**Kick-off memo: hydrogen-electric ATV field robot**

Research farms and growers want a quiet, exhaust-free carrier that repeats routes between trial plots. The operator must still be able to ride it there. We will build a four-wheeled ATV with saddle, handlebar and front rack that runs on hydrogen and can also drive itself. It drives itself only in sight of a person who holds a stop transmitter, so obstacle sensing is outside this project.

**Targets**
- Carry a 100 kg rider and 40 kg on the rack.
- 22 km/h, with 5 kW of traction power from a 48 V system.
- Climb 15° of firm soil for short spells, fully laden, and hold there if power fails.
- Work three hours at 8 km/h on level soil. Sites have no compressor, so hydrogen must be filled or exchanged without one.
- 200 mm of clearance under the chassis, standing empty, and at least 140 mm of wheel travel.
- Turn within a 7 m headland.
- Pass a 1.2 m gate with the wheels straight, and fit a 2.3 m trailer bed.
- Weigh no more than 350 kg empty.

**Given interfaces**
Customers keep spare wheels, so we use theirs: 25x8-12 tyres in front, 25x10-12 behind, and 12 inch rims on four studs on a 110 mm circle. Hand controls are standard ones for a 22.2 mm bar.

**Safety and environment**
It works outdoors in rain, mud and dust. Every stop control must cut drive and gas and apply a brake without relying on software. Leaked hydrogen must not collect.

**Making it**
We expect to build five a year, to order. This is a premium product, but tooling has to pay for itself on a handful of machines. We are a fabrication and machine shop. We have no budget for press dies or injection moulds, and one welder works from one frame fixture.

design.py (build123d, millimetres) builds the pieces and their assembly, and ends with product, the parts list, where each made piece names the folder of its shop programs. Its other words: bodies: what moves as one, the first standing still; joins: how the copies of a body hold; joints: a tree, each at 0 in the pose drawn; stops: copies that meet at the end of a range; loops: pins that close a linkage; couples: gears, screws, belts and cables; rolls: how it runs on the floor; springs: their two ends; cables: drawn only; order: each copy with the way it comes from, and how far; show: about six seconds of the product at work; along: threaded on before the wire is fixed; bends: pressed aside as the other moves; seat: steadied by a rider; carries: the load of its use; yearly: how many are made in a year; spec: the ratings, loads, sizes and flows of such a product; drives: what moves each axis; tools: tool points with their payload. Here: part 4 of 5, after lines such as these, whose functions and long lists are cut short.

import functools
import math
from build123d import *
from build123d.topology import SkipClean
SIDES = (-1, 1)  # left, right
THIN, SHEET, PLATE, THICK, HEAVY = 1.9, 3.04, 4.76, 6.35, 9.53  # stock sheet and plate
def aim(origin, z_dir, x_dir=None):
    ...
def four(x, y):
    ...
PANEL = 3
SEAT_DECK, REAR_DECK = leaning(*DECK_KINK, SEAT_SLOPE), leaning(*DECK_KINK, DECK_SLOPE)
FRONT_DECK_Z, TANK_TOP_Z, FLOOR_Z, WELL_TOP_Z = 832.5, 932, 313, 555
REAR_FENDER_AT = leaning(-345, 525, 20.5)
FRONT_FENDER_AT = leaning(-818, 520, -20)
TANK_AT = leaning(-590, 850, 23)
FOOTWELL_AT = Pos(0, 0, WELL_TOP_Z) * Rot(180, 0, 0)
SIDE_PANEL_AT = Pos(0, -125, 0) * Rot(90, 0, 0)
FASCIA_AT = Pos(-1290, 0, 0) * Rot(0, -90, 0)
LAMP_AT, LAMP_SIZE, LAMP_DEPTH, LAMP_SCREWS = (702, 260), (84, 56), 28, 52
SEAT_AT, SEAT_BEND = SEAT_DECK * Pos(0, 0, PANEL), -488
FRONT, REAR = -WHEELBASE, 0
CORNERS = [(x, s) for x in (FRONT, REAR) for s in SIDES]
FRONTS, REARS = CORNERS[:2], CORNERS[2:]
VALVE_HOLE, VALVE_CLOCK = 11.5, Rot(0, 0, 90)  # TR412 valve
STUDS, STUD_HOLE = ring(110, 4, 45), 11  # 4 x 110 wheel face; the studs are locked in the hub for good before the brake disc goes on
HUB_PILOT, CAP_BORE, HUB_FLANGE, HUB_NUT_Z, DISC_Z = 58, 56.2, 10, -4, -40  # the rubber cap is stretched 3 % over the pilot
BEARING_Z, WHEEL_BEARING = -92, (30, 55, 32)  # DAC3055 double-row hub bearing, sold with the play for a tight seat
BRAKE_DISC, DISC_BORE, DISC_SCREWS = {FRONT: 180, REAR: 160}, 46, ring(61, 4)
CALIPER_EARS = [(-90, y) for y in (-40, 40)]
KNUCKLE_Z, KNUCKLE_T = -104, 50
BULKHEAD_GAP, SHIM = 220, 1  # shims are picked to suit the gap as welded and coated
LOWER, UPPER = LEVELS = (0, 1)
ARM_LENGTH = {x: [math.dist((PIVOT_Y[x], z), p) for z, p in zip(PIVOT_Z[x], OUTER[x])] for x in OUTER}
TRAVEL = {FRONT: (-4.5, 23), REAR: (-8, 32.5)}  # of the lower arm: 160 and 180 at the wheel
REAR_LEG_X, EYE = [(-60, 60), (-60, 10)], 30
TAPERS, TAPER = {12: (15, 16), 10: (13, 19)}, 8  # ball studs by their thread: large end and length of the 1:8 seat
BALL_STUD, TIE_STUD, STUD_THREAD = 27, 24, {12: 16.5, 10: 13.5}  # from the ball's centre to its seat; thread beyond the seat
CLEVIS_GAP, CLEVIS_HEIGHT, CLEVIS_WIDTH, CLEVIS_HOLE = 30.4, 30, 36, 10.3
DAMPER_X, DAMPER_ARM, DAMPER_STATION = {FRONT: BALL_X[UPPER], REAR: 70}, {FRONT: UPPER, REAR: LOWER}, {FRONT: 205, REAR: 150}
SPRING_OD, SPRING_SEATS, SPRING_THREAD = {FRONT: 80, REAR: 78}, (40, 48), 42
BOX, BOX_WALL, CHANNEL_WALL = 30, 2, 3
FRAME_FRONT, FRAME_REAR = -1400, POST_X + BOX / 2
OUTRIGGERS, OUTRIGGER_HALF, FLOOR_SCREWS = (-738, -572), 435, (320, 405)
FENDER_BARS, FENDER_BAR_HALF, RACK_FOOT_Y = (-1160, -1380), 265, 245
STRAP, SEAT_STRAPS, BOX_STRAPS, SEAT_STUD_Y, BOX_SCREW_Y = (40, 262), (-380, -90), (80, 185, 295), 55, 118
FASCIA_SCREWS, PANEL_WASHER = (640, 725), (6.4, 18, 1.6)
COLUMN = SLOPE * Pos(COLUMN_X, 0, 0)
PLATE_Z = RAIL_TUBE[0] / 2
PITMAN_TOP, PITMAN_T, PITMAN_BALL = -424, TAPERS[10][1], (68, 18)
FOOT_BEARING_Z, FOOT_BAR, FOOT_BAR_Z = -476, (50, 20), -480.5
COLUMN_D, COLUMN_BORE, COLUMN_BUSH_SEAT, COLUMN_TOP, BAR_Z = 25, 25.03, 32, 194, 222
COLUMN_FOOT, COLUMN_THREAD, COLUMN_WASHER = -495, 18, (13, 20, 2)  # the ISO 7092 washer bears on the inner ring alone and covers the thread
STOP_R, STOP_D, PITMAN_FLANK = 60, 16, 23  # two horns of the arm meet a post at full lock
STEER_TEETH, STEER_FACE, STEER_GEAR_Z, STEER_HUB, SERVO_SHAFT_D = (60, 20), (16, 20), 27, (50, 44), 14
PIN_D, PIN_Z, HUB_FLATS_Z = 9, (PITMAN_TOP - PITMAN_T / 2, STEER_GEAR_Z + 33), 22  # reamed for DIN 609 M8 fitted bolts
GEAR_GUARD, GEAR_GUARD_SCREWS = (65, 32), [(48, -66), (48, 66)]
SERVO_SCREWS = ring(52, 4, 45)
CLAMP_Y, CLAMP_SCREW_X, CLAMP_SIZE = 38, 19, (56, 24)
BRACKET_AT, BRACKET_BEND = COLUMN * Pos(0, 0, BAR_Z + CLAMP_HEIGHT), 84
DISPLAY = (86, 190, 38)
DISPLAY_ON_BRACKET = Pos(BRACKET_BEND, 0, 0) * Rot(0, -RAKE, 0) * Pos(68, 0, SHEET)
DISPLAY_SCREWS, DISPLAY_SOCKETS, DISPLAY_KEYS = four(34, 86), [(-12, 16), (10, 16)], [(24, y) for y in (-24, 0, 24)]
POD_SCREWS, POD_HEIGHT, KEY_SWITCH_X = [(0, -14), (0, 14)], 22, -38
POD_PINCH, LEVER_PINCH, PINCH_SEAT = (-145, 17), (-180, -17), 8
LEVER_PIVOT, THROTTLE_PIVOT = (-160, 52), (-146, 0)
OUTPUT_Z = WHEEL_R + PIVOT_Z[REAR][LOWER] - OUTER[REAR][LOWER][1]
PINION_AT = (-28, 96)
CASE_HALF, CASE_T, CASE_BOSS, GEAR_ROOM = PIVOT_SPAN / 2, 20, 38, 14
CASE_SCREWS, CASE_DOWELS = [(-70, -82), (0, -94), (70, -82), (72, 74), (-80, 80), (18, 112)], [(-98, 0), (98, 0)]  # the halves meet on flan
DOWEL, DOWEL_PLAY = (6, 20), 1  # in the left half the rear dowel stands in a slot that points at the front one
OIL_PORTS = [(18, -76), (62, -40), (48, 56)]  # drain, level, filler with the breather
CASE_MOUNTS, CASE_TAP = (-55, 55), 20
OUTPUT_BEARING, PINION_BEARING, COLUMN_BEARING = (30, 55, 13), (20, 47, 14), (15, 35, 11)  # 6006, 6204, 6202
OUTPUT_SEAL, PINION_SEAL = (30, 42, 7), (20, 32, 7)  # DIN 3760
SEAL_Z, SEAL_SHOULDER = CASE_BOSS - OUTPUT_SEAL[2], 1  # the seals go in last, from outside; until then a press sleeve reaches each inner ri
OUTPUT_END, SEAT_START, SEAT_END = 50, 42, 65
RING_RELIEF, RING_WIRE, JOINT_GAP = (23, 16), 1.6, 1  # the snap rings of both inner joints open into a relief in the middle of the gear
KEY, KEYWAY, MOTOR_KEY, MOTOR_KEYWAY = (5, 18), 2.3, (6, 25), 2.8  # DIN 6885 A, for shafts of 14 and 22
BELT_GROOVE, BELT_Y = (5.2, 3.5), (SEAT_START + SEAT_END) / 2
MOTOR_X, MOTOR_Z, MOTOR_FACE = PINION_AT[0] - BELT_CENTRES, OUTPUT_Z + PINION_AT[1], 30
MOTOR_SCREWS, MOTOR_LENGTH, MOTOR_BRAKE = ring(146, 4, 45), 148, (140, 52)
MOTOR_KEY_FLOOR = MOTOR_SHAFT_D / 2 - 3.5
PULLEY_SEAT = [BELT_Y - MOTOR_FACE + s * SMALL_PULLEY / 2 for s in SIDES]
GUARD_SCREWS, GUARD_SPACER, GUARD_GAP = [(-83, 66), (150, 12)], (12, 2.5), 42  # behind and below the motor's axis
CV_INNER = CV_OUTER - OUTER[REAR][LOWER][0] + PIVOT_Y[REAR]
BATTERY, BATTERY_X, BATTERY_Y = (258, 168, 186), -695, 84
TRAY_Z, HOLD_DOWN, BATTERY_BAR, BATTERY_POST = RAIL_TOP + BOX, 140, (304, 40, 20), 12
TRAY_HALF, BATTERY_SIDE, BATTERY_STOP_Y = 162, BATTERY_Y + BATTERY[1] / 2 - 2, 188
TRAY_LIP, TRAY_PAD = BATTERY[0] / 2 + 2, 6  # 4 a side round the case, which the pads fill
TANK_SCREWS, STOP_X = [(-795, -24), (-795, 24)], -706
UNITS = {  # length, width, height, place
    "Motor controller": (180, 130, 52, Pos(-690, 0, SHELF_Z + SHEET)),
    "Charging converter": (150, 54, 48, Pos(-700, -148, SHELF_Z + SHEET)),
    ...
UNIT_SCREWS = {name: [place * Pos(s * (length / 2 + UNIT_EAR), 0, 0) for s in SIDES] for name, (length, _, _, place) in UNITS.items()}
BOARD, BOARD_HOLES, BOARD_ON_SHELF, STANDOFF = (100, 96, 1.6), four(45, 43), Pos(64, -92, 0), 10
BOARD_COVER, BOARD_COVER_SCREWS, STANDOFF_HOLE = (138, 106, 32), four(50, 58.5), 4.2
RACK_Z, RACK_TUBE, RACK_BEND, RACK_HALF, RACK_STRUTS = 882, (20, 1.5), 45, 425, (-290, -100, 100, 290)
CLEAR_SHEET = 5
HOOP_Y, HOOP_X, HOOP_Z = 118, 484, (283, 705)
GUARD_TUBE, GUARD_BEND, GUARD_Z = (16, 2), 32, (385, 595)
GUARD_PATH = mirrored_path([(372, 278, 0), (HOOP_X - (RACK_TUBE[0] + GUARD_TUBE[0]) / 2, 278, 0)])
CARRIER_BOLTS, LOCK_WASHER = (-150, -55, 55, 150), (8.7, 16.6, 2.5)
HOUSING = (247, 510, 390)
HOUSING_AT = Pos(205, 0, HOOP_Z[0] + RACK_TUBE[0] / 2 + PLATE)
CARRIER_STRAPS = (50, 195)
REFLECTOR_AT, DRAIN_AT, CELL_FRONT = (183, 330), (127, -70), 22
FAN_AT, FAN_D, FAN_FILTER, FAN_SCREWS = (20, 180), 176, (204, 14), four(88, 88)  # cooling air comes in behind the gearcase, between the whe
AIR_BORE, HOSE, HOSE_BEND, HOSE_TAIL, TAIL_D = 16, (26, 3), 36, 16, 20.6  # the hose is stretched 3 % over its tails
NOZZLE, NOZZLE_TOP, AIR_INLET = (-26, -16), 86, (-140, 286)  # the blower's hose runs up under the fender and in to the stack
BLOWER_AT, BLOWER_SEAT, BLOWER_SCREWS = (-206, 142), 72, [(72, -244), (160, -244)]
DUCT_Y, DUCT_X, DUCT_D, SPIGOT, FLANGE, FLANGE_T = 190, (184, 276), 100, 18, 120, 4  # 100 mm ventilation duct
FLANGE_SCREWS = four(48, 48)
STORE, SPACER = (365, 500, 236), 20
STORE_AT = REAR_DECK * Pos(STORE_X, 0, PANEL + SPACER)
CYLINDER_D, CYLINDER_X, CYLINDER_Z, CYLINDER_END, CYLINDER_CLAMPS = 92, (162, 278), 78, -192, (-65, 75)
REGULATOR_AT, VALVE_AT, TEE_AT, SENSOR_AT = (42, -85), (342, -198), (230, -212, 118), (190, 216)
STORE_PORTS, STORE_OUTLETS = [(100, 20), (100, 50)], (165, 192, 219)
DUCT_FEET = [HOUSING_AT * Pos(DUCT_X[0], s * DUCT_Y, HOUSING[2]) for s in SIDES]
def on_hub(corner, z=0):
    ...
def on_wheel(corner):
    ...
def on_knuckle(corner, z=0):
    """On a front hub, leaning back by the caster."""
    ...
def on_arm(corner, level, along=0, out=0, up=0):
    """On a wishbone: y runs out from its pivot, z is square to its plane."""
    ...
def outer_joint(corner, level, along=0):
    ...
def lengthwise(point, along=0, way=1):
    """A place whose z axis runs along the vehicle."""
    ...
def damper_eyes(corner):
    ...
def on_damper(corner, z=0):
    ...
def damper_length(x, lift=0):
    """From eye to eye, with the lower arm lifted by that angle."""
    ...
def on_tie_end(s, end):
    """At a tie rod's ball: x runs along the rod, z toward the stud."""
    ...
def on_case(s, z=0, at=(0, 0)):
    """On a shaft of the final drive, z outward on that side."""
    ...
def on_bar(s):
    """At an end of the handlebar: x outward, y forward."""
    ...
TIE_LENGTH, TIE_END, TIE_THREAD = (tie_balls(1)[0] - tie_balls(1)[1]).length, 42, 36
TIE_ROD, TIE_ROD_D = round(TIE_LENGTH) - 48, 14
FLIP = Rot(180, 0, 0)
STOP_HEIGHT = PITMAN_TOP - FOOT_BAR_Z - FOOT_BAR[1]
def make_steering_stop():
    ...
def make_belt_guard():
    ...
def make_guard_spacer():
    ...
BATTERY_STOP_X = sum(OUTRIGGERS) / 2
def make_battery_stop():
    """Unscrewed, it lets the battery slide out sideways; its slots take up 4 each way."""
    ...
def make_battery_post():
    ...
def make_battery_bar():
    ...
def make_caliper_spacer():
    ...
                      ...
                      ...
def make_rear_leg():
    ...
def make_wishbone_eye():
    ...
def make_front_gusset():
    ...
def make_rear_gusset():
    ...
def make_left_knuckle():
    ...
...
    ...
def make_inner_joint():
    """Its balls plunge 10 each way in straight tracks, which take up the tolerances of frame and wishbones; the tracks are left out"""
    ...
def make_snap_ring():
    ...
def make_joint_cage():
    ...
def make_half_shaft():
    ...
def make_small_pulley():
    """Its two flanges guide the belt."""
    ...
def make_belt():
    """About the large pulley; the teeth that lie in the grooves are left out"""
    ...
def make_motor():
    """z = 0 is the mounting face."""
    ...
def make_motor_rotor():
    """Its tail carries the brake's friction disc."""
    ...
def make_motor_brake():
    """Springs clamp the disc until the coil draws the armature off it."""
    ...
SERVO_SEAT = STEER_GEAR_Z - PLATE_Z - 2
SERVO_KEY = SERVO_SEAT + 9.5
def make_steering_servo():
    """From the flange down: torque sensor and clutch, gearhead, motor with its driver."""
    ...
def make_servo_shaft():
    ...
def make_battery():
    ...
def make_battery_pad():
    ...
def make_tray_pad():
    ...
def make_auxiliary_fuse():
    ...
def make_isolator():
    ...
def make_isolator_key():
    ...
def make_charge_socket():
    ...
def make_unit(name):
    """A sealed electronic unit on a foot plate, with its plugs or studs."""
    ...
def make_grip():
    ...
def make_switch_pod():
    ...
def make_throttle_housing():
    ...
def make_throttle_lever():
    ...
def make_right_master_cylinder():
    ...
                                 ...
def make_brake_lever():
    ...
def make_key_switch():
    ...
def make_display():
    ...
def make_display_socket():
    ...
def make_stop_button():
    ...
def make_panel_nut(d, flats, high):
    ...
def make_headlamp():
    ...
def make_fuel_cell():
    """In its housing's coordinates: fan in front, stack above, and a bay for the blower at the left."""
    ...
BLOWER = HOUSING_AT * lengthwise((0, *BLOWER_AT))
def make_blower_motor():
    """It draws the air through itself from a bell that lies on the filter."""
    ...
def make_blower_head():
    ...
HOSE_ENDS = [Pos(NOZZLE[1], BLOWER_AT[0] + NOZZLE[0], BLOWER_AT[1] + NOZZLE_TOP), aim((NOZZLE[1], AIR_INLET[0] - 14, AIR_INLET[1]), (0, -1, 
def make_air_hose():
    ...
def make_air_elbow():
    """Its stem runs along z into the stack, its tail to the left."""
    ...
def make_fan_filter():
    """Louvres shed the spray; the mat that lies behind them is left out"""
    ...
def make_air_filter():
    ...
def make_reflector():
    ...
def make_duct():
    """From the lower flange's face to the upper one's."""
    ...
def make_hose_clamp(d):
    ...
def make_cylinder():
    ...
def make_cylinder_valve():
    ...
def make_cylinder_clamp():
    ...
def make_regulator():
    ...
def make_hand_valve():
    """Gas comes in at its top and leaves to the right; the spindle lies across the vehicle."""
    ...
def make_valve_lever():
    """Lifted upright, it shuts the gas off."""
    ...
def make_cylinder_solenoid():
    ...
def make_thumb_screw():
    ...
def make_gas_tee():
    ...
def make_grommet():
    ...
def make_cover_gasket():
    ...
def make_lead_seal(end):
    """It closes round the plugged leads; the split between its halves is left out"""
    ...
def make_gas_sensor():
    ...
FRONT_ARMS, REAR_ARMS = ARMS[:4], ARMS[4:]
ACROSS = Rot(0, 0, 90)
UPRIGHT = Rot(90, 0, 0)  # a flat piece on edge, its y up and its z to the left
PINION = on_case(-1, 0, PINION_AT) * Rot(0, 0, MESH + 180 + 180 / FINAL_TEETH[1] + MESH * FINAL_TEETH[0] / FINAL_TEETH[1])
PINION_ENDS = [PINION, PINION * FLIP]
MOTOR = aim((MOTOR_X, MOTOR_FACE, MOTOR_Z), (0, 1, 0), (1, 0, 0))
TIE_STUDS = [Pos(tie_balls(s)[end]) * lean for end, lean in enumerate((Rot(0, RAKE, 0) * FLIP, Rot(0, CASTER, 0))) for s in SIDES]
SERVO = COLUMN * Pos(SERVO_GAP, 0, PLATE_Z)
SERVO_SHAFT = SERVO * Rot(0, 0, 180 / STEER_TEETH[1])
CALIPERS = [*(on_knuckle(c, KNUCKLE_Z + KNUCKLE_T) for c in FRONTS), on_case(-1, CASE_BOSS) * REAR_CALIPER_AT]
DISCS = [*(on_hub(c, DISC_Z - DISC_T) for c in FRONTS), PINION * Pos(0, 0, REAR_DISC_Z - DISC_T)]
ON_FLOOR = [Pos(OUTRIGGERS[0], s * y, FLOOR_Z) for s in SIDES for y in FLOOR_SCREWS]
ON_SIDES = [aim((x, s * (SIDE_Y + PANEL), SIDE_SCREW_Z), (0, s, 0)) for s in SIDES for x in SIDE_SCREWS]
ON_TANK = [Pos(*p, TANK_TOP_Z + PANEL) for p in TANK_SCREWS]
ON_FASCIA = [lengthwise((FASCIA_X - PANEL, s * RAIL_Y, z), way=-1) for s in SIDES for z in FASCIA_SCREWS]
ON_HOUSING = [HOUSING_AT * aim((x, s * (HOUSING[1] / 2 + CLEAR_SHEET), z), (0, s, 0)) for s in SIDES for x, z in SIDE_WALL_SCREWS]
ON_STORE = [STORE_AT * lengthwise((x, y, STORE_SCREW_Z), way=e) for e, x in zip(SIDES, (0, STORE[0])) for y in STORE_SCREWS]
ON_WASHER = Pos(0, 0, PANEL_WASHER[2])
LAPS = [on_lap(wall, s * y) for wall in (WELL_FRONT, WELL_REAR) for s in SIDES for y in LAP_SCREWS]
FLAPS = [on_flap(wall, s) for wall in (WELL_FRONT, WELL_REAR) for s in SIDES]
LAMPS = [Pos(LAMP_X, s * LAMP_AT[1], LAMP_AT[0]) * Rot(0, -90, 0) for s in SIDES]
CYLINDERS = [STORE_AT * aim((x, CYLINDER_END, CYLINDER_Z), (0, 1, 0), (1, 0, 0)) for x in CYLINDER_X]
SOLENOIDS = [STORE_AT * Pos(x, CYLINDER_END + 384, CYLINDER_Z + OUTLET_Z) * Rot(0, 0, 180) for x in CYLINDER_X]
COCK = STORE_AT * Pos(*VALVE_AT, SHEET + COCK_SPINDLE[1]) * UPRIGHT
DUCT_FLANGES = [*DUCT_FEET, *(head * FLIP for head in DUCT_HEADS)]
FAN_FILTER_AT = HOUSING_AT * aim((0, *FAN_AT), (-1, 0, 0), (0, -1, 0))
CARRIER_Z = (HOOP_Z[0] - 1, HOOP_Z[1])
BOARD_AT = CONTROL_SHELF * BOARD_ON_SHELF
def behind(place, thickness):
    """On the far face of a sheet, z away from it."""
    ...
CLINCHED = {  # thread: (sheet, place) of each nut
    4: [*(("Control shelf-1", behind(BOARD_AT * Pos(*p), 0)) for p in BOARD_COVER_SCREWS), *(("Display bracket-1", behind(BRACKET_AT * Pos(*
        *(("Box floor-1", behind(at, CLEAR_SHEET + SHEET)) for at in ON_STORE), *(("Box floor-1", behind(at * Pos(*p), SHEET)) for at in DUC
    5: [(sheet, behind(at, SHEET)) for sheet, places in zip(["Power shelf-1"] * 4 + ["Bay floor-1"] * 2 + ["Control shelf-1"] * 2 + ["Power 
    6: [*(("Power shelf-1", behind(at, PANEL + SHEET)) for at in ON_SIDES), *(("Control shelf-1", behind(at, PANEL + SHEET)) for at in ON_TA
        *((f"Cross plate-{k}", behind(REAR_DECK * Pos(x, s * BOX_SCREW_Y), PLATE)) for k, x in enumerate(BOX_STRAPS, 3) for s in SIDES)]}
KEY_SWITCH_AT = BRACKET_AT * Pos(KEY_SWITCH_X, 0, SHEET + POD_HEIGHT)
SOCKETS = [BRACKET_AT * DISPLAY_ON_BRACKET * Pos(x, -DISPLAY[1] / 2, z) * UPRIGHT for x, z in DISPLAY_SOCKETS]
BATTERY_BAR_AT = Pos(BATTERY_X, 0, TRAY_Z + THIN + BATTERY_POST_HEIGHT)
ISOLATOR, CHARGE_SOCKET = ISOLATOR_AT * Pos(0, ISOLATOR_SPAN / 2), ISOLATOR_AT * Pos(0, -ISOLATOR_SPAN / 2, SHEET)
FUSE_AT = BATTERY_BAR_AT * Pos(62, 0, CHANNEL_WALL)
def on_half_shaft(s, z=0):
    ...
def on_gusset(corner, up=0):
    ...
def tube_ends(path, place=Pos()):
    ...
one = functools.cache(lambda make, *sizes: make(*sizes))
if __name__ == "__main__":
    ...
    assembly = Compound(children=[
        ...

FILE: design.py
        *[Pos(DAMPER_X[FRONT], 0, 0) * on_gusset(c) * one(make_front_gusset) for c in FRONTS],  # Front gusset
        *[on_arm(c, level, x) * Rot(-90, 0, 0) * one(make_rear_leg) for c, level in REAR_ARMS for x in REAR_LEG_X[level]],  # Rear leg
        *[lengthwise(outer_joint(c, level, x)) * one(make_wishbone_eye) for c, level in REAR_ARMS for x in REAR_LEG_X[level]],  # Wishbone eye
        *[(on_gusset(c) if c[1] > 0 else on_gusset(c, SHEET) * Rot(0, 180, 0)) * one(make_rear_gusset) for c in REARS],  # Rear gusset
        *[lengthwise(outer_joint(c, LOWER, sum(REAR_LEG_X[LOWER]) / 2)) * one(make_lower_pin) for c in REARS],  # Lower pin
        *[lengthwise(outer_joint(c, UPPER, sum(REAR_LEG_X[UPPER]) / 2)) * one(make_upper_pin) for c in REARS],  # Upper pin
        *[lengthwise(outer_joint(c, level, x), e * EYE / 2, e) * make_hex_bolt(10, 45) for c, level in REAR_ARMS for e, x in zip(SIDES, REAR_LEG_X[level])],  # Upright bolt
        on_knuckle(FRONTS[0], KNUCKLE_Z) * make_left_knuckle(),  # Left knuckle-1
        on_knuckle(FRONTS[1], KNUCKLE_Z) * make_right_knuckle(),  # Right knuckle-1
        on_hub(REARS[0], KNUCKLE_Z) * make_left_upright(),  # Left upright-1
        on_hub(REARS[1], KNUCKLE_Z) * make_right_upright(),  # Right upright-1
        *[on_damper(c) * one(make_damper_body, FRONT) for c in FRONTS],  # Front damper body
        *[on_damper(c, damper_length(FRONT)) * one(make_damper_rod, FRONT) for c in FRONTS],  # Front damper rod
        *[on_damper(c, damper_length(FRONT) - SPRING_SEATS[1]) * one(make_bump_rubber) for c in FRONTS],  # Front bump rubber
        *[on_damper(c, SPRING_SEATS[0]) * one(make_front_spring) for c in FRONTS],  # Front spring
        *[on_damper(c) * one(make_damper_body, REAR) for c in REARS],  # Rear damper body
        *[on_damper(c, damper_length(REAR)) * one(make_damper_rod, REAR) for c in REARS],  # Rear damper rod
        *[on_damper(c, damper_length(REAR) - SPRING_SEATS[1]) * one(make_bump_rubber) for c in REARS],  # Rear bump rubber
        *[on_damper(c, SPRING_SEATS[0]) * one(make_rear_spring) for c in REARS],  # Rear spring
        *[on_damper(c, SPRING_SEATS[0]) * one(make_spring_nut, FRONT) for c in FRONTS],  # Front spring nut
        *[on_damper(c, SPRING_SEATS[0]) * one(make_spring_nut, REAR) for c in REARS],  # Rear spring nut
        *[on_damper(c, SPRING_SEATS[0] - 8) * one(make_lock_ring) for c in CORNERS],  # Spring lock nut
        *[lengthwise(eye, CLEVIS_GAP / 2 + SHEET) * make_hex_bolt(10, 50) for c in CORNERS for eye in damper_eyes(c)],  # Damper bolt
        *[lengthwise(eye, -CLEVIS_GAP / 2 - SHEET, -1) * make_nut(10) for c in CORNERS for eye in damper_eyes(c)],  # Damper nut

        *[on_hub(c, BEARING_Z) * make_outer_ring(WHEEL_BEARING) for c in CORNERS],  # Wheel bearing outer
        *[on_hub(c, BEARING_Z) * make_inner_ring(WHEEL_BEARING) for c in CORNERS],  # Wheel bearing inner
        *[on_hub(c, BEARING_Z + WHEEL_BEARING[2]) * one(make_circlip, 58, 2) for c in CORNERS],  # Wheel circlip
        *[on_hub(c) * one(make_hub) for c in CORNERS],  # Hub
        *[on_hub(c) * one(make_front_stub) for c in FRONTS],  # Front stub
        *[on_hub(c, HUB_NUT_Z) * make_washer(17, 30, 3) for c in CORNERS],  # Hub washer
        *[on_hub(c, HUB_NUT_Z + 3) * make_nut(16) for c in CORNERS],  # Hub nut
        *[on_hub(c, -HUB_FLANGE) * Pos(*p) * FLIP * make_cap_screw(10, 25) for c in CORNERS for p in STUDS],  # Wheel stud
        *[on_hub(c, PLATE) * Pos(*p) * one(make_wheel_nut) for c in CORNERS for p in STUDS],  # Wheel nut
        *[on_hub(c, PLATE) * one(make_hub_cap) for c in CORNERS],  # Hub cap
        *[on_wheel(c) * one(make_wheel, FRONT) for c in FRONTS],  # Front wheel
        *[on_wheel(c) * one(make_wheel, REAR) for c in REARS],  # Rear wheel
        *[on_wheel(c) * VALVE_CLOCK * valve_seat(c[0]) * one(make_tyre_valve) for c in CORNERS],  # Tyre valve
        *[Pos(on_wheel(c).position) * UPRIGHT * one(make_tyre, FRONT) for c in FRONTS],  # Front tyre
        *[Pos(on_wheel(c).position) * UPRIGHT * one(make_tyre, REAR) for c in REARS],  # Rear tyre
        *[at * one(make_front_brake_disc) for at in DISCS[:2]],  # Front brake disc
        DISCS[2] * make_rear_brake_disc(),  # Rear brake disc-1
        *[at * Pos(*p) * FLIP * make_button_screw(6, 12) for at in DISCS for p in DISC_SCREWS],  # Disc screw
        *[at * one(make_caliper) for at in CALIPERS],  # Caliper
        *[at * Pos(*p, -KNUCKLE_T) * FLIP * make_cap_screw(8, 60) for at in CALIPERS[:2] for p in CALIPER_EARS],  # Front caliper screw
        *[CALIPERS[2] * Pos(*p, -CASE_BOSS - CASE_T) * FLIP * make_cap_screw(8, 70) for p in CALIPER_EARS],  # Rear caliper screw
        *[CALIPERS[2] * Pos(*p, (CASE_T - CASE_BOSS) / 2) * one(make_caliper_spacer) for p in CALIPER_EARS],  # Caliper spacer

        COLUMN * make_column(),  # Column-1
        COLUMN * Pos(0, 0, COLUMN_TOP) * make_column_head(),  # Column head-1
        COLUMN * Pos(0, 0, PLATE_Z + THICK) * make_column_bush(),  # Column bush-1
        COLUMN * Pos(0, 0, FOOT_BEARING_Z) * make_outer_ring(COLUMN_BEARING),  # Column bearing outer-1
        COLUMN * Pos(0, 0, FOOT_BEARING_Z) * make_inner_ring(COLUMN_BEARING),  # Column bearing inner-1
        COLUMN * Pos(0, 0, FOOT_BEARING_Z + COLUMN_BEARING[2]) * make_circlip(37, 1.5),  # Column circlip-1
        COLUMN * Pos(0, 0, FOOT_BEARING_Z) * FLIP * make_washer(*COLUMN_WASHER),  # Column washer-1
        COLUMN * Pos(0, 0, FOOT_BEARING_Z - COLUMN_WASHER[2]) * FLIP * make_nut(12),  # Column nut-1
        COLUMN * Pos(0, 0, PITMAN_TOP - PITMAN_T) * make_pitman_arm(),  # Pitman arm-1
        COLUMN * Pos(-STOP_R, 0, PITMAN_TOP - STOP_HEIGHT) * make_steering_stop(),  # Steering stop-1
        COLUMN * Pos(0, 0, STEER_GEAR_Z) * make_steering_gear(),  # Steering gear-1
        *[COLUMN * Pos(0, -PITMAN_FLANK, z) * UPRIGHT * one(make_fitted_bolt) for z in PIN_Z],  # Cross bolt
        *[COLUMN * Pos(0, PITMAN_FLANK, z) * UPRIGHT * FLIP * make_nut(8) for z in PIN_Z],  # Cross bolt nut
        *[at * one(make_ball_stud, 19, 10, TIE_STUD) for at in TIE_STUDS],  # Tie rod stud
        *[at * Pos(0, 0, TIE_STUD + TAPERS[10][1]) * make_nut(10) for at in TIE_STUDS],  # Tie stud nut
        *[on_tie_end(s, end) * one(make_tie_rod_end) for end in (0, 1) for s in SIDES],  # Tie rod end
        *[on_tie_end(s, end) * lengthwise((TIE_END, 0, 0)) * make_nut(10, False) for end in (0, 1) for s in SIDES],  # Tie rod nut
        *[on_tie_end(s, 0) * lengthwise(((TIE_LENGTH - TIE_ROD) / 2, 0, 0)) * one(make_tie_rod) for s in SIDES],  # Tie rod
        SERVO * make_steering_servo(),  # Steering servo-1
        SERVO_SHAFT * make_servo_shaft(),  # Servo shaft-1
        *[SERVO * Pos(*p, THICK) * make_button_screw(5, 16) for p in SERVO_SCREWS],  # Servo screw
        SERVO_SHAFT * Pos(0, 0, SERVO_SEAT) * make_steering_pinion(),  # Steering pinion-1
        SERVO_SHAFT * Pos(0, 0, SERVO_SEAT + 20) * make_washer(5.5, 18, 2),  # Servo washer-1
        SERVO_SHAFT * Pos(0, 0, SERVO_SEAT + 22) * make_button_screw(5, 16),  # Servo screw-5
        SERVO_SHAFT * Pos(4, 0, SERVO_KEY) * make_key(KEY),  # Key-1
        COLUMN * Pos(0, 0, PLATE_Z + THICK) * make_gear_guard(),  # Gear guard-1
        *[COLUMN * Pos(*p, PLATE_Z + THICK + 4) * make_button_screw(5, 10) for p in GEAR_GUARD_SCREWS],  # Gear guard screw
        *[COLUMN * Pos(0, s * CLAMP_Y, BAR_Z) * FLIP * one(make_bar_riser) for s in SIDES],  # Bar riser
        *[COLUMN * Pos(0, s * CLAMP_Y, BAR_Z) * one(make_bar_clamp) for s in SIDES],  # Bar clamp
        make_handlebar(),  # Handlebar-1
        BRACKET_AT * make_display_bracket(),  # Display bracket-1
        *[BRACKET_AT * Pos(*p, SHEET) * make_cap_screw(8, 35) for p in four(CLAMP_SCREW_X, CLAMP_Y)],  # Clamp screw
        BRACKET_AT * make_bar_cover(),  # Bar cover-1
        *[BRACKET_AT * Pos(*p, SHEET + 5) * make_button_screw(4, 10) for p in POD_SCREWS],  # Bar cover screw
        KEY_SWITCH_AT * make_key_switch(),  # Key switch-1
        behind(KEY_SWITCH_AT, 2.5) * make_panel_nut(16, 19, 3),  # Key switch nut-1
        BRACKET_AT * DISPLAY_ON_BRACKET * make_display_case(),  # Display case-1
        BRACKET_AT * DISPLAY_ON_BRACKET * Pos(0, 0, DISPLAY[2] - 3) * make_display(),  # Display-1
        *[at * one(make_display_socket) for at in SOCKETS],  # Service socket
        *[behind(at, 3) * one(make_panel_nut, 8, 11, 2.5) for at in SOCKETS],  # Socket nut
        *[BRACKET_AT * DISPLAY_ON_BRACKET * Pos(*p, -SHEET) * FLIP * make_tapping_screw(2.9, 9.5) for p in DISPLAY_SCREWS],  # Display screw
        *[on_bar(s) * lengthwise((0, 0, 0)) * one(make_grip) for s in SIDES],  # Grip
        on_bar(-1) * make_switch_pod(),  # Switch pod-1
        on_bar(1) * make_throttle_housing(),  # Throttle housing-1
        on_bar(1) * Pos(*THROTTLE_PIVOT) * make_throttle_lever(),  # Throttle lever-1
        on_bar(-1) * make_left_master_cylinder(),  # Left master cylinder-1
        on_bar(1) * make_right_master_cylinder(),  # Right master cylinder-1
        *[on_bar(s) * Pos(*POD_PINCH, PINCH_SEAT) * make_cap_screw(5, 20) for s in SIDES],  # Pinch screw
        *[on_bar(s) * aim((*LEVER_PINCH, s * PINCH_SEAT), (0, 0, s)) * make_cap_screw(5, 20) for s in SIDES],  # Pinch screw
        *[on_bar(s) * Pos(*LEVER_PIVOT) * one(make_brake_lever) for s in SIDES],  # Brake lever

        on_case(-1) * make_left_gearcase(),  # Left gearcase-1
        on_case(1) * make_right_gearcase(),  # Right gearcase-1
        *[on_case(-1, CASE_T, p) * make_cap_screw(6, 35) for p in CASE_SCREWS],  # Case screw
        *[on_case(-1, -DOWEL[1] / 2, p) * make_pin(*DOWEL) for p in CASE_DOWELS],  # Case dowel
        *[on_case(-1, CASE_T, p) * make_washer(6.2, 10, 1) for p in OIL_PORTS],  # Sealing washer
        *[on_case(-1, CASE_T + 1, p) * make_hex_bolt(6, 8) for p in OIL_PORTS[:2]],  # Oil plug
        on_case(-1, CASE_T + 1, OIL_PORTS[2]) * make_breather(),  # Breather-1
        *[lengthwise((e * (BULKHEAD_GAP / 2 + PLATE), s * CASE_T / 2, OUTPUT_Z + z), way=e) * make_cap_screw(8, 20) for e in SIDES for s in SIDES for z in CASE_MOUNTS],  # Mounting screw
        *[aim((e * CASE_HALF, s * CASE_T / 2, OUTPUT_Z + z), (e, 0, 0), (0, s, 0)) * one(make_case_shim) for s in SIDES for e in SIDES for z in CASE_MOUNTS],  # Case shim
        *[on_case(s, GEAR_ROOM) * make_outer_ring(OUTPUT_BEARING) for s in SIDES],  # Output bearing outer
        *[on_case(s, GEAR_ROOM) * make_inner_ring(OUTPUT_BEARING) for s in SIDES],  # Output bearing inner
        *[on_case(s, GEAR_ROOM, PINION_AT) * make_outer_ring(PINION_BEARING) for s in SIDES],  # Pinion bearing outer
        *[on_case(s, GEAR_ROOM, PINION_AT) * make_inner_ring(PINION_BEARING) for s in SIDES],  # Pinion bearing inner
        *[on_case(s, SEAL_Z) * one(make_shaft_seal, OUTPUT_SEAL) for s in SIDES],  # Output seal
        *[on_case(s, SEAL_Z, PINION_AT) * one(make_shaft_seal, PINION_SEAL) for s in SIDES],  # Pinion seal
        on_case(-1) * make_output_gear(),  # Output gear-1
        PINION * make_pinion_shaft(),  # Pinion shaft-1
        *[end * Pos(0, 0, SEAT_END) * make_washer(13, 24, 2.5) for end in PINION_ENDS],  # Pinion washer
        *[end * Pos(0, 0, SEAT_END + 2.5) * make_nut(12) for end in PINION_ENDS],  # Pinion nut
        PINION * make_disc_hub(),  # Disc hub-1
        PINION * FLIP * make_large_pulley(),  # Large pulley-1
        on_case(1, BELT_Y, PINION_AT) * make_belt(),  # Belt-1
        MOTOR * make_motor(),  # Motor-1
        MOTOR * make_motor_rotor(),  # Motor rotor-1
        MOTOR * Pos(0, 0, -MOTOR_LENGTH) * make_motor_brake(),  # Motor brake-1
        *[MOTOR * Pos(*p, THICK) * make_washer(*LOCK_WASHER) for p in MOTOR_SCREWS],  # Lock washer
        *[MOTOR * Pos(*p, THICK + LOCK_WASHER[2]) * make_hex_bolt(8, 20) for p in MOTOR_SCREWS],  # Motor bolt
        MOTOR * Pos(MOTOR_KEY_FLOOR, 0, BELT_Y - MOTOR_FACE) * make_key(MOTOR_KEY),  # Motor key-1
        MOTOR * make_small_pulley(),  # Small pulley-1
        MOTOR * Pos(0, 0, PULLEY_SEAT[1]) * make_washer(9, 28, 3),  # Motor washer-1
        MOTOR * Pos(0, 0, PULLEY_SEAT[1] + 3) * make_hex_bolt(8, 20),  # Motor bolt-5
        *[MOTOR * Pos(*p, THICK) * one(make_guard_spacer) for p in GUARD_SCREWS],  # Guard spacer
        MOTOR * Pos(0, 0, THICK + GUARD_GAP) * make_belt_guard(),  # Belt guard-1
        *[MOTOR * Pos(*p, THICK + GUARD_GAP + THIN) * make_cap_screw(6, 50) for p in GUARD_SCREWS],  # Guard screw
        *[on_case(s, CV_INNER) * one(make_inner_joint) for s in SIDES],  # Inner joint
        *[on_case(s, RING_RELIEF[1] / 2) * one(make_snap_ring) for s in SIDES],  # Snap ring
        *[on_hub(c, CV_ON_HUB) * FLIP * one(make_outer_joint) for c in REARS],  # Outer joint
        *[on_half_shaft(s, e * ARM_LENGTH[REAR][LOWER] / 2) * one(make_joint_cage) for s in SIDES for e in SIDES],  # Joint cage
        *[on_half_shaft(s) * one(make_half_shaft) for s in SIDES],  # Half shaft

        *[Pos(BATTERY_X, s * BATTERY_Y, TRAY_Z + THIN) * one(make_battery) for s in SIDES],  # Battery
        BATTERY_BAR_AT * make_battery_bar(),  # Battery bar-1
        BATTERY_BAR_AT * make_battery_pad(),  # Battery pad-1
        *[lengthwise((BATTERY_X + e * TRAY_LIP, s * BATTERY_Y, TRAY_Z + 13.5), way=-e) * one(make_tray_pad) for e in SIDES for s in SIDES],  # Tray pad
        FUSE_AT * make_auxiliary_fuse(),  # Auxiliary fuse-1
        *[Pos(BATTERY_X + s * HOLD_DOWN, 0, TRAY_Z + THIN) * one(make_battery_post) for s in SIDES],  # Battery post
        *[BATTERY_BAR_AT * Pos(s * HOLD_DOWN, 0, CHANNEL_WALL) * make_cap_screw(6, 16) for s in SIDES],  # Battery screw
        *[Pos(BATTERY_STOP_X, s * BATTERY_SIDE, TRAY_Z) * Rot(0, 0, 90 - 90 * s) * one(make_battery_stop) for s in SIDES],  # Battery stop
        *[Pos(x, s * BATTERY_STOP_Y, TRAY_Z + SHEET) * make_button_screw(6, 35) for s in SIDES for x in OUTRIGGERS],  # Battery stop screw
        UNITS["Motor controller"][3] * make_unit("Motor controller"),  # Motor controller-1
        UNITS["Charging converter"][3] * make_unit("Charging converter"),  # Charging converter-1
        UNITS["Contactor"][3] * make_unit("Contactor"),  # Contactor-1
        UNITS["Main fuse"][3] * make_unit("Main fuse"),  # Main fuse-1
        UNITS["Brake actuator"][3] * make_unit("Brake actuator"),  # Brake actuator-1
        UNITS["Auxiliary converter"][3] * make_unit("Auxiliary converter"),  # Auxiliary converter-1
        UNITS["Navigation computer"][3] * make_unit("Navigation computer"),  # Navigation computer-1
        UNITS["Stop receiver"][3] * make_unit("Stop receiver"),  # Stop receiver-1
        UNITS["Precharger"][3] * make_unit("Precharger"),  # Precharger-1
        ISOLATOR * make_isolator(),  # Isolator-1
        ISOLATOR * make_isolator_key(),  # Isolator key-1
        CHARGE_SOCKET * make_charge_socket(),  # Charge socket-1
        *[at * one(make_panel_nut, 22, 27, 6) for at in (ISOLATOR * Pos(0, 0, SHEET), behind(CHARGE_SOCKET, SHEET))],  # Panel nut
        *[at * Pos(0, 0, 4) * make_button_screw(5, 10) for places in UNIT_SCREWS.values() for at in places],  # Unit screw
        *[BOARD_AT * Pos(*p) * make_washer(3, STANDOFF_HOLE, STANDOFF) for p in BOARD_HOLES],  # Standoff
        BOARD_AT * Pos(0, 0, STANDOFF) * make_control_board(),  # Control board-1
        *[BOARD_AT * Pos(*p, STANDOFF + BOARD[2]) * make_button_screw(3, 6) for p in BOARD_HOLES],  # Board screw
        BOARD_AT * Pos(0, 0, SHEET) * make_board_cover(),  # Board cover-1
        BOARD_AT * Pos(0, 0, SHEET) * make_cover_gasket(),  # Cover gasket-1
        BOARD_AT * Pos(0, 0, SHEET) * make_lead_seal(-1),  # Front lead seal-1
        BOARD_AT * Pos(0, 0, SHEET) * make_lead_seal(1),  # Rear lead seal-1
        *[BOARD_AT * Pos(*p, SHEET + 5) * make_button_screw(4, 10) for p in BOARD_COVER_SCREWS],  # Board cover screw

        FOOTWELL_AT * make_left_footwell(),  # Left footwell-1
        FOOTWELL_AT * make_right_footwell(),  # Right footwell-1
        *[Pos(OUTRIGGERS[1], s * sum(FLOOR_SCREWS) / 2, FLOOR_Z) * one(make_foot_peg) for s in SIDES],  # Foot peg
        *[Pos(x, s * y, FLOOR_Z + lift) * make_button_screw(6, 35) for x, lift in zip(OUTRIGGERS, (PANEL_WASHER[2], THIN)) for s in SIDES for y in FLOOR_SCREWS],  # Floor screw
        FRONT_FENDER_AT * make_front_fender(),  # Front fender-1
        REAR_FENDER_AT * make_rear_fender(),  # Rear fender-1
        *[at * ON_WASHER * make_button_screw(6, 20) for at in LAPS],  # Fender screw
        *[behind(at, 2 * PANEL) * ON_WASHER * make_nut(6) for at in LAPS],  # Fender nut
        *[at * one(make_push_rivet) for at in FLAPS],  # Flap rivet
        SIDE_PANEL_AT * make_left_side_panel(),  # Left side panel-1

        Pos(0, -2 * SIDE_PANEL_AT.position.Y, 0) * SIDE_PANEL_AT * FLIP * make_right_side_panel(),  # Right side panel-1
        TANK_AT * make_tank_cover(),  # Tank cover-1
        FASCIA_AT * make_fascia(),  # Fascia-1
        *[at * make_washer(*PANEL_WASHER) for at in ON_FLOOR + ON_SIDES + ON_TANK + ON_FASCIA + ON_HOUSING + LAPS + [behind(at, 2 * PANEL) for at in LAPS]],  # Panel washer
        *[at * ON_WASHER * make_button_screw(6, 12) for at in ON_SIDES],  # Side screw
        *[at * ON_WASHER * make_button_screw(6, 12) for at in ON_TANK],  # Cover screw
        *[at * ON_WASHER * make_button_screw(6, 16) for at in ON_FASCIA],  # Fascia screw
        *[at * one(make_headlamp) for at in LAMPS],  # Headlamp
        *[at * Pos(0, e * LAMP_SCREWS, PANEL) * make_button_screw(4, 10) for at in LAMPS for e in SIDES],  # Lamp screw
        Pos(STOP_X, 0, TANK_TOP_Z + PANEL) * make_stop_button(),  # Stop button-1
        Pos(STOP_X, 0, TANK_TOP_Z - SHEET - 6) * ACROSS * make_panel_nut(22, 27, 6),  # Stop button nut-1
        SEAT_AT * make_seat_pan(),  # Seat pan-1
        SEAT_AT * make_saddle(),  # Saddle-1
        *[SEAT_AT * Pos(x, s * SEAT_STUD_Y, THIN) * FLIP * one(make_seat_stud) for x in SEAT_STRAPS for s in SIDES],  # Seat stud
        *[SEAT_DECK * Pos(x, s * SEAT_STUD_Y, -PLATE) * FLIP * make_nut(6) for x in SEAT_STRAPS for s in SIDES],  # Seat nut
        *[Pos(0, 0, RACK_Z) * side * one(make_rack_hoop) for side in (FLIP, Pos())],  # Rack hoop
        *[aim((x, -RACK_HALF, RACK_Z), (0, 1, 0), (1, 0, 0)) * one(make_rack_cross_tube) for x in FENDER_BARS],  # Rack cross tube
        *[lengthwise((FENDER_BARS[1], y, RACK_Z)) * one(make_rack_strut) for y in RACK_STRUTS],  # Rack strut
        *[Pos(x, s * RACK_FOOT_Y, FRONT_DECK_Z + PANEL) * one(make_rack_foot) for x in FENDER_BARS for s in SIDES],  # Rack foot
        *[Pos(x, s * RACK_FOOT_Y, FRONT_DECK_Z - 3) * FLIP * make_cap_screw(8, 20) for x in FENDER_BARS for s in SIDES],  # Rack screw

        *[lengthwise((FRAME_REAR + HEAVY, 0, z)) * one(make_carrier_plate) for z in CARRIER_Z],  # Carrier plate
        *[lengthwise((FRAME_REAR + HEAVY + PLATE, y, z)) * make_washer(*LOCK_WASHER) for z in CARRIER_Z for y in CARRIER_BOLTS],  # Lock washer
        *[lengthwise((FRAME_REAR + HEAVY + PLATE, y, z), LOCK_WASHER[2]) * make_hex_bolt(8, 16) for z in CARRIER_Z for y in CARRIER_BOLTS],  # Carrier bolt
        *[Pos(0, s * HOOP_Y, 0) * one(make_carrier_hoop) for s in SIDES],  # Carrier hoop
        *[Pos(0, 0, z) * one(make_guard_bar) for z in GUARD_Z],  # Guard bar
        *[end * one(make_tube_plug, GUARD_TUBE) for z in GUARD_Z for end in tube_ends(GUARD_PATH, Pos(0, 0, z))],  # Guard plug
        HOUSING_AT * make_housing_floor(),  # Housing floor-1
        HOUSING_AT * Pos(0, 0, HOUSING[2] - CLEAR_SHEET) * make_housing_top(),  # Housing top-1
        HOUSING_AT * lengthwise((0, 0, 0)) * make_housing_front(),  # Housing front-1
        HOUSING_AT * lengthwise((HOUSING[0] - CLEAR_SHEET, 0, 0)) * make_housing_back(),  # Housing back-1
        *[HOUSING_AT * Pos(0, y, 0) * UPRIGHT * one(make_housing_side) for y in (-HOUSING[1] / 2, HOUSING[1] / 2 + CLEAR_SHEET)],  # Housing side
        *[at * ON_WASHER * make_button_screw(6, 16) for at in ON_HOUSING],  # Housing screw
        *[HOUSING_AT * aim((REFLECTOR_AT[0], s * (HOUSING[1] / 2 + CLEAR_SHEET), REFLECTOR_AT[1]), (0, s, 0), (1, 0, 0)) * one(make_reflector) for s in SIDES],  # Reflector
        HOUSING_AT * make_fuel_cell(),  # Fuel cell-1
        *[HOUSING_AT * Pos(x, s * SEAT_STUD_Y, -PLATE) * FLIP * make_cap_screw(6, 20) for x in CARRIER_STRAPS for s in SIDES],  # Fuel cell screw
        BLOWER * make_blower_motor(),  # Blower motor-1
        BLOWER * make_blower_head(),  # Blower head-1
        *[HOUSING_AT * Pos(*p, BLOWER_SEAT + 4) * make_button_screw(5, 10) for p in BLOWER_SCREWS],  # Blower screw
        HOUSING_AT * lengthwise((HOUSING[0] - CLEAR_SHEET, 0, 0)) * make_air_filter(),  # Air filter-1
        HOUSING_AT * make_air_hose(),  # Air hose-1
        HOUSING_AT * lengthwise((0, *AIR_INLET)) * make_air_elbow(),  # Air elbow-1
        *[HOUSING_AT * at * Pos(0, 0, 3) * one(make_hose_clamp, HOSE[0]) for at in HOSE_ENDS],  # Hose clamp
        FAN_FILTER_AT * make_fan_filter(),  # Fan filter-1
        *[FAN_FILTER_AT * Pos(*p, FAN_FILTER[1]) * make_button_screw(4, 30) for p in FAN_SCREWS],  # Filter screw
        *[at * one(make_duct_flange) for at in DUCT_FLANGES],  # Duct flange
        *[at * Pos(*p, FLANGE_T) * make_button_screw(4, 16) for at in DUCT_FEET for p in FLANGE_SCREWS],  # Flange bolt
        *[behind(at * Pos(*p), CLEAR_SHEET) * make_nut(4) for at in DUCT_FEET for p in FLANGE_SCREWS],  # Flange nut
        *[at * Pos(*p, FLANGE_T) * make_button_screw(4, 10) for at in DUCT_FLANGES[2:] for p in FLANGE_SCREWS],  # Flange screw
        *[at * Pos(0, 0, FLANGE_T + 4) * one(make_hose_clamp, DUCT_D + 2.4) for at in DUCT_FLANGES],  # Duct clamp
        *[at * one(make_duct) for at in DUCT_FEET],  # Duct
        *[REAR_DECK * Pos(x, s * BOX_SCREW_Y, PANEL) * one(make_box_spacer) for x in BOX_STRAPS for s in SIDES],  # Box spacer
        STORE_AT * make_box_floor(),  # Box floor-1
        *[STORE_AT * Pos(*p) * one(make_grommet) for p in STORE_PORTS],  # Grommet
        *[REAR_DECK * Pos(x, s * BOX_SCREW_Y, PANEL + SPACER + SHEET) * make_cap_screw(6, 35) for x in BOX_STRAPS for s in SIDES],  # Box bolt
        STORE_AT * lengthwise((0, 0, 0)) * make_box_front(),  # Box front-1
        STORE_AT * lengthwise((STORE[0] - CLEAR_SHEET, 0, 0)) * make_box_back(),  # Box back-1
        STORE_AT * Pos(0, CLEAR_SHEET - STORE[1] / 2, 0) * UPRIGHT * make_box_side(),  # Box side-1
        STORE_AT * Pos(0, STORE[1] / 2, 0) * UPRIGHT * make_box_valve_side(),  # Box valve side-1
        STORE_AT * Pos(0, 0, STORE[2] - CLEAR_SHEET) * make_box_top(),  # Box top-1
        *[at * one(make_thumb_screw) for at in ON_STORE],  # Box screw
        *[at * make_clinch_nut(4) for _, at in CLINCHED[4]],  # Clinch nut M4
        *[at * make_clinch_nut(5) for _, at in CLINCHED[5]],  # Clinch nut M5
        *[at * make_clinch_nut(6) for _, at in CLINCHED[6]],  # Clinch nut M6
        *[at * one(make_cylinder) for at in CYLINDERS],  # Hydrogen cylinder
        *[at * Pos(0, 0, 372) * one(make_cylinder_valve) for at in CYLINDERS],  # Cylinder valve
        *[at * one(make_cylinder_solenoid) for at in SOLENOIDS],  # Cylinder solenoid
        *[STORE_AT * Pos(x, y, CYLINDER_Z) * one(make_cylinder_clamp) for x in CYLINDER_X for y in CYLINDER_CLAMPS],  # Cylinder clamp
        *[STORE_AT * Pos(x, y) * FLIP * make_button_screw(8, 16) for x in CYLINDER_X for y in CYLINDER_CLAMPS],  # Cylinder screw
        STORE_AT * Pos(*REGULATOR_AT, SHEET) * make_regulator(),  # Regulator-1
        STORE_AT * Pos(*VALVE_AT, SHEET) * make_hand_valve(),  # Hand valve-1
        COCK * make_valve_lever(),  # Valve lever-1
        *[STORE_AT * Pos(x, y + s * 12) * FLIP * make_button_screw(4, 10) for x, y in (REGULATOR_AT, VALVE_AT) for s in SIDES],  # Valve screw
        STORE_AT * Pos(*TEE_AT) * make_gas_tee(),  # Gas tee-1
        STORE_AT * lengthwise((STORE[0] - CLEAR_SHEET, *SENSOR_AT), way=-1) * make_gas_sensor(),  # Hydrogen sensor-1
    ])


# ================================================================ Product

def made(material, finish, *names):
    return {name: {"folder": name.lower().replace(" ", "_"), "material": material, "finish": finish} for name in names}


def standard(size, *names):
    return {name: {"bought": size} for name in names}


def bought(what, finish, material=None, threads=None, **grams):
    extra = {**({"material": material} if material else {}), **({"threads": threads} if threads else {})}
    return {name.replace("_", " "): {"bought": what, "finish": finish, "grams": mass, **extra} for name, mass in grams.items()}


def thread(d, start, end, male=False, fine=None):
    return {"male": male, "d": d, "pitch": fine or {4: 0.7, 5: 0.8, 6: 1, 8: 1.25, 10: 1.5, 12: 1.75, 16: 2, 22: 1.5, 42: 1.5}[d], "from": start, "to": end}


def pinch_thread(at, up=1): return [thread(5, (*at, -0.5 * up), (*at, -16 * up))]
def stud_thread(d, height): return [thread(d, *((0, 0, height + TAPERS[d][1] + k) for k in (-1, STUD_THREAD[d])), True)]
def copies(name, *numbers): return [f"{name}-{n}" for n in numbers]
def every(name, count): return copies(name, *range(1, count + 1))
def batch(name, number, size): return copies(name, *range((number - 1) * size + 1, number * size + 1))
def single(*names): return [f"{name}-1" for name in names]
def joined(how, first, *others): return [[first, other, how] for other in others]


def put(names, way=None, travel=60, **more):
    names = [names] if isinstance(names, str) else list(names)
    return {"put": names, **({"from": tuple(way), "travel": travel} if way is not None else {}), **more}


def group(name, steps, way=None, travel=60, **more):
    return [{"group": name, "steps": steps}, put("@" + name, way, travel, **more)]


def axis(place): return Plane(place).z_dir
def nuts_in(sheet): return [(f"Clinch nut M{d}-{k}", at) for d, nuts in CLINCHED.items() for k, (name, at) in enumerate(nuts, 1) if name == sheet]


def clinched(sheet, way=None, travel=60):
    """A sheet goes in with its nuts already pressed in."""
    return group(f"{sheet} with nuts".lower(), [put(sheet), *(put(nut, axis(at), 10) for nut, at in nuts_in(sheet))], way, travel)


STEEL, BLACK, OLIVE, PLASTIC = "mild steel S235", "black paint", "#857a62 plastic", "black plastic"
HALF_SHAFT = "half shaft of hardened steel, yield strength at least 1000 MPa, with a fixed and a plunging constant-velocity joint, boots, 22 mm splines of 20 teeth and snap ring"
MOTOR_NAME = "brushless motor 48 V 5 kW 2000 rpm, Hall sensors and thermistor, with spring-applied brake 32 N m, coil 12 V 24 W"
SERVO_NAME = "servo gearmotor 48 V 400 W, 20:1 planetary, with CAN driver, and on its output an absolute encoder, a torque sensor and a clutch that opens without power"
ISOLATOR_NAME, COCK_NAME = "battery isolator switch 60 V 200 A with removable key, M22x1.5", "angle ball valve 6 mm for hydrogen, quarter turn"
CYLINDER_NAME = "metal-hydride hydrogen cylinder 900 litres to ISO 16111, with valve and pressure and heat relief device"
DAMPERS = {x: f"coil-over damper {damper_length(x, TRAVEL[x][0]):.0f} long, stroke {sum(damper_stroke(x)):.0f}, with bump rubber" for x in TRAVEL}
DAMPER_THREAD = [thread(SPRING_THREAD, (0, 0, 27), (0, 0, 70), True)]
PIECES = {
    **made(STEEL, BLACK, "Lower rail", "Cross member", "Outrigger", "Front post", "Bay post", "Middle post", "Rear post", "Tail post", "Steering stop", "Brace", "Front bulkhead", "Steering bulkhead", "Rear bulkhead",
           "Rear tower", "Clevis", "Fender bar", "Cross plate", "Column seat", "Steering plate", "Motor plate", "Battery tray", "Battery post", "Battery stop", "Power shelf", "Bay floor", "Control shelf", "Fascia stay",
           "Tail plate", "Foot peg", "Rack foot", "Carrier plate", "Belt guard", "Guard spacer", "Motor gusset", "Isolator plate", "Button stand"),
    **made("structural steel S355", BLACK, "Upper rail", "Bumper hoop", "Bumper bar", "Front gusset", "Rear gusset", "Rack hoop", "Rack cross tube", "Rack strut", "Guard bar", "Display bracket"),
    **made("structural steel S355", BLACK, "Front tower", "Pivot tube", "Front lower leg", "Front upper leg", "Rear leg", "Wishbone end", "Wishbone eye", "Handlebar", "Carrier hoop"),
    **made("structural steel S355", "zinc steel", "Pivot pin", "Lower pin", "Upper pin", "Caliper spacer", "Pitman arm", "Column"), **made(STEEL, "zinc steel", "Column head", "Bar riser"),
    **made("steel C45", "zinc steel", "Hub", "Front stub", "Tie rod", "Disc hub", "Steering gear", "Steering pinion"),
    **made("case-hardening steel 16MnCr5", "steel", "Output gear", "Pinion shaft"),
    **made("stainless steel 420", "stainless steel", "Front brake disc", "Rear brake disc"),
    **made("spring steel", "#141c30 paint", "Front spring", "Rear spring"),
    **made("aluminium 6061-T6", "dark grey anodised aluminium", "Left upright", "Right upright", "Left gearcase", "Right gearcase", "Bar clamp", "Battery bar", "Box spacer"),
    **made("aluminium 7075-T6", "dark grey anodised aluminium", "Left knuckle", "Right knuckle", "Large pulley"),
    **made("aluminium 5052-H32", "dark grey anodised aluminium", "Skid plate", "Seat pan", "Box floor"),
    **made("acetal (POM)", PLASTIC, "Pivot bush", "Column bush"),
    **made("ASA", OLIVE, "Front fender", "Rear fender", "Tank cover"),
    **made("ASA", PLASTIC, "Left footwell", "Right footwell", "Left side panel", "Right side panel", "Fascia"),
    **made("foam", "black rubber", "Saddle"),  # self-skinning polyurethane
    **made("PA12", PLASTIC, "Bar cover", "Board cover", "Gear guard"),
    **made("PA12", "white plastic", "Display case", "Duct flange"),
    **made("acrylic", "clear", "Housing floor", "Housing top", "Housing front", "Housing back", "Housing side", "Box front", "Box back", "Box side", "Box valve side", "Box top"),
    **made("FR4", "green", "Control board"),
    **standard("ISO4017 M10x20", "Pivot bolt"), **standard("ISO4017 M10x45", "Upright bolt"), **standard("ISO4017 M10x50", "Damper bolt"),
    **standard("ISO4017 M6x8", "Oil plug"), **standard("ISO4017 M8x20", "Motor bolt"), **standard("ISO4017 M8x16", "Carrier bolt"), **standard("ISO4762 M6x50", "Guard screw"),
    **standard("CLINCH M4", "Clinch nut M4"), **standard("CLINCH M5", "Clinch nut M5"), **standard("CLINCH M6", "Clinch nut M6"),
    **standard("ISO7380 M6x35", "Floor screw", "Battery stop screw"), **standard("ISO7380 M6x20", "Fender screw"), **standard("ISO7380 M4x16", "Flange bolt"), **standard("ISO10511 M4", "Flange nut"),
    **standard("ISO4762 M10x25", "Wheel stud"), **standard("ISO4762 M8x60", "Front caliper screw"), **standard("ISO4762 M8x70", "Rear caliper screw"), **standard("ISO4762 M8x35", "Clamp screw"), **standard("ISO4762 M5x20", "Pinch screw"),
    **standard("ISO4762 M8x20", "Mounting screw", "Rack screw"), **standard("ISO4762 M6x35", "Case screw", "Box bolt"), **standard("ISO4762 M6x16", "Battery screw"), **standard("ISO4762 M6x20", "Fuel cell screw"),
    **standard("ISO7380 M8x16", "Cylinder screw"), **standard("ISO7380 M6x16", "Fascia screw", "Housing screw"), **standard("ISO7380 M6x12", "Disc screw", "Cover screw", "Side screw"),
    **standard("ISO7380 M5x16", "Servo screw"), **standard("ISO7380 M5x10", "Unit screw", "Blower screw", "Gear guard screw"), **standard("ISO7380 M3x6", "Board screw"),
    **standard("ISO7380 M4x10", "Bar cover screw", "Board cover screw", "Lamp screw", "Flange screw", "Valve screw"),
    **standard("TAPPING 2.9x9.5", "Display screw"), **standard("TAPPING 4.8x13", "Skid screw"),
    **standard("ISO7040 M16", "Hub nut"), **standard("ISO7040 M12", "Pinion nut", "Column nut", "Ball joint nut"), **standard("ISO7040 M10", "Damper nut", "Tie stud nut"),
    **standard("ISO7040 M8", "Cross bolt nut"), **standard("ISO7040 M6", "Fender nut", "Seat nut"),
    **standard("ISO4032 M10", "Tie rod nut"), **standard("ISO7089 M16", "Hub washer"), **standard("ISO7089 M12", "Pinion washer"),
    **bought("fitted bolt DIN 609 M8x60, 10.9", "blackened steel", threads=[thread(8, (0, 0, -43.5), (0, 0, -60), True)], Cross_bolt=33),
    **standard("ISO2338 6x20", "Case dowel"), **standard("STANDOFF M3x10", "Standoff"), **standard("STUD M6x20", "Seat stud"),
    **standard("BEARING 6202", "Column bearing outer", "Column bearing inner"), **standard("BEARING 6204", "Pinion bearing outer", "Pinion bearing inner"),
    **bought("ball bearing 6006", "steel", Output_bearing_outer=80, Output_bearing_inner=38),
    **bought("sealed double-row ball bearing DAC3055 30x55x32", "steel", Wheel_bearing_outer=180, Wheel_bearing_inner=95),
    **bought("circlip DIN 472 55x2", "blackened steel", "spring steel", Wheel_circlip=9), **bought("circlip DIN 472 35x1.5", "blackened steel", "spring steel", Column_circlip=4),
    **bought("shaft seal 30x42x7", "black rubber", "rubber NBR", Output_seal=9), **bought("shaft seal 20x32x7", "black rubber", "rubber NBR", Pinion_seal=6),
    **bought("parallel key DIN 6885 A 5x5x18", "steel", Key=3), **bought("parallel key DIN 6885 A 6x6x25", "steel", Motor_key=7),
    **bought("washer DIN 440 M5", "zinc steel", Servo_washer=4), **bought("washer DIN 440 M8", "zinc steel", Motor_washer=13), **bought("small washer ISO 7092 M12, 300 HV", "zinc steel", Column_washer=3),
    **bought("shim washer 10.5 x 30, 0.2 to 2 thick to suit", "stainless steel", Pivot_shim=5), **bought("slotted shim for M8, 0.2 to 2 thick to suit", "stainless steel", Case_shim=4),
    **bought("washer DIN 9021 M6", "blackened steel", Panel_washer=3), **bought("grommet 11 for a 16 mm hole", "black rubber", "rubber EPDM", Grommet=2),
    **bought("wedge-lock washer pair M8, 16.6 across", "zinc steel", Lock_washer=3), **bought("copper sealing washer DIN 7603 A 6x10", "copper", Sealing_washer=0.4),
    **bought("gearcase breather M6", "brass", threads=[thread(6, (0, 0, 0), (0, 0, -7), True)], Breather=6),
    **bought("serrated flange nut DIN 6923 M10", "zinc steel", threads=[thread(10, (0, 0, 0), (0, 0, 10))], Wheel_nut=11), **bought("push-on rubber dust cap for a 58 hub", "black rubber", "rubber EPDM", Hub_cap=22),
    **bought("worm-drive hose clamp DIN 3017 90-110, 9 wide", "stainless steel", Duct_clamp=26),
    **bought("self-adhesive cellular rubber strip 40 x 6", "black rubber", "foam", Battery_pad=8), **bought("self-adhesive cellular rubber strip 15 x 6", "black rubber", "foam", Tray_pad=1),
    **bought("self-adhesive cellular rubber strip 5 x 3", "black rubber", "foam", Cover_gasket=1), **bought("blade fuse 10 A 58 V in a sealed holder", PLASTIC, Auxiliary_fuse=20),
    **bought("ribbed push rivet for a 7 mm hole, 18 long", "light grey plastic", "PA6", Flap_rivet=1),
    **bought("ribbed tube plug 25", PLASTIC, "LDPE", Frame_plug=3), **bought("ribbed tube plug 16", PLASTIC, "LDPE", Guard_plug=2),
    **bought("ribbed tube plug 30 x 30, for a 2 mm wall", PLASTIC, "LDPE", Rail_plug=5), **bought("ribbed tube plug 30 x 30, for a 3 mm wall", PLASTIC, "LDPE", Outrigger_plug=5),
    **bought("tubeless tyre AT25x8-12", "black rubber", "rubber NR", Front_tyre=6500), **bought("tubeless tyre AT25x10-12", "black rubber", "rubber NR", Rear_tyre=7800),
    **bought("steel ATV wheel 12x6 AT, 4x110, with safety humps", BLACK, Front_wheel=3700), **bought("steel ATV wheel 12x7.5 AT, 4x110, with safety humps", BLACK, Rear_wheel=4100),
    **bought("snap-in tyre valve TR412 with cap", "black rubber", "rubber EPDM", Tyre_valve=6),
    **bought("press-in ball joint 34, taper 1:8, M12", "zinc steel", Ball_joint_cup=110),
    **bought("press-in ball joint 34, taper 1:8, M12", "zinc steel", threads=stud_thread(12, BALL_STUD), Ball_joint_stud=90),
    **bought("tie rod ball joint M10, taper 1:8", "zinc steel", threads=[thread(10, (TIE_END, 0, 0), (20, 0, 0))], Tie_rod_end=80),
    **bought("tie rod ball joint M10, taper 1:8", "zinc steel", threads=stud_thread(10, TIE_STUD), Tie_rod_stud=50),
    **bought(DAMPERS[FRONT], BLACK, threads=DAMPER_THREAD, Front_damper_body=750), **bought(DAMPERS[FRONT], "chrome", Front_damper_rod=450), **bought(DAMPERS[FRONT], "black rubber", "rubber", Front_bump_rubber=15),
    **bought(DAMPERS[REAR], BLACK, threads=DAMPER_THREAD, Rear_damper_body=830), **bought(DAMPERS[REAR], "chrome", Rear_damper_rod=480), **bought(DAMPERS[REAR], "black rubber", "rubber", Rear_bump_rubber=15),
    **bought("spring preload ring M42x1.5", "aluminium", threads=[thread(SPRING_THREAD, (0, 0, -8), (0, 0, 8))], Front_spring_nut=45, Rear_spring_nut=80),
    **bought("slotted lock nut M42x1.5", "aluminium", threads=[thread(SPRING_THREAD, (0, 0, -5), (0, 0, 0))], Spring_lock_nut=14),
    **bought("hydraulic brake caliper with pads", "dark grey paint", threads=[thread(8, (*p, 0), (*p, 10)) for p in CALIPER_EARS], Caliper=650),
    **bought(HALF_SHAFT, "blackened steel", Inner_joint=520, Joint_cage=130), **bought(HALF_SHAFT, BLACK, Half_shaft=900), **bought(HALF_SHAFT, "blackened steel", "spring steel", Snap_ring=1),
    **bought(HALF_SHAFT, "blackened steel", threads=[thread(16, (0, 0, CV_ON_HUB + 20), (0, 0, CV_ON_HUB - 21), True)], Outer_joint=680),
    **bought("toothed belt 960-8M-21, carbon cord", "black rubber", "rubber", Belt=95), **bought("flanged toothed pulley 24-8M-21, bore 22 with keyway", "blackened steel", Small_pulley=480),
    **bought(MOTOR_NAME, "#9a5a22 paint", threads=[thread(8, (*p, 0), (*p, -16)) for p in MOTOR_SCREWS], Motor=10500), **bought(MOTOR_NAME, BLACK, Motor_brake=3000),
    **bought(MOTOR_NAME, "steel", threads=[thread(8, *((0, 0, PULLEY_SEAT[1] - k) for k in (0.5, 22.5)))], Motor_rotor=5800),
    **bought(SERVO_NAME, BLACK, threads=[thread(5, (*p, 0), (*p, -10)) for p in SERVO_SCREWS], Steering_servo=2900),
    **bought(SERVO_NAME, "steel", threads=[thread(5, (0, 0, SERVO_SEAT + 19.5), (0, 0, SERVO_SEAT + 4))], Servo_shaft=110),
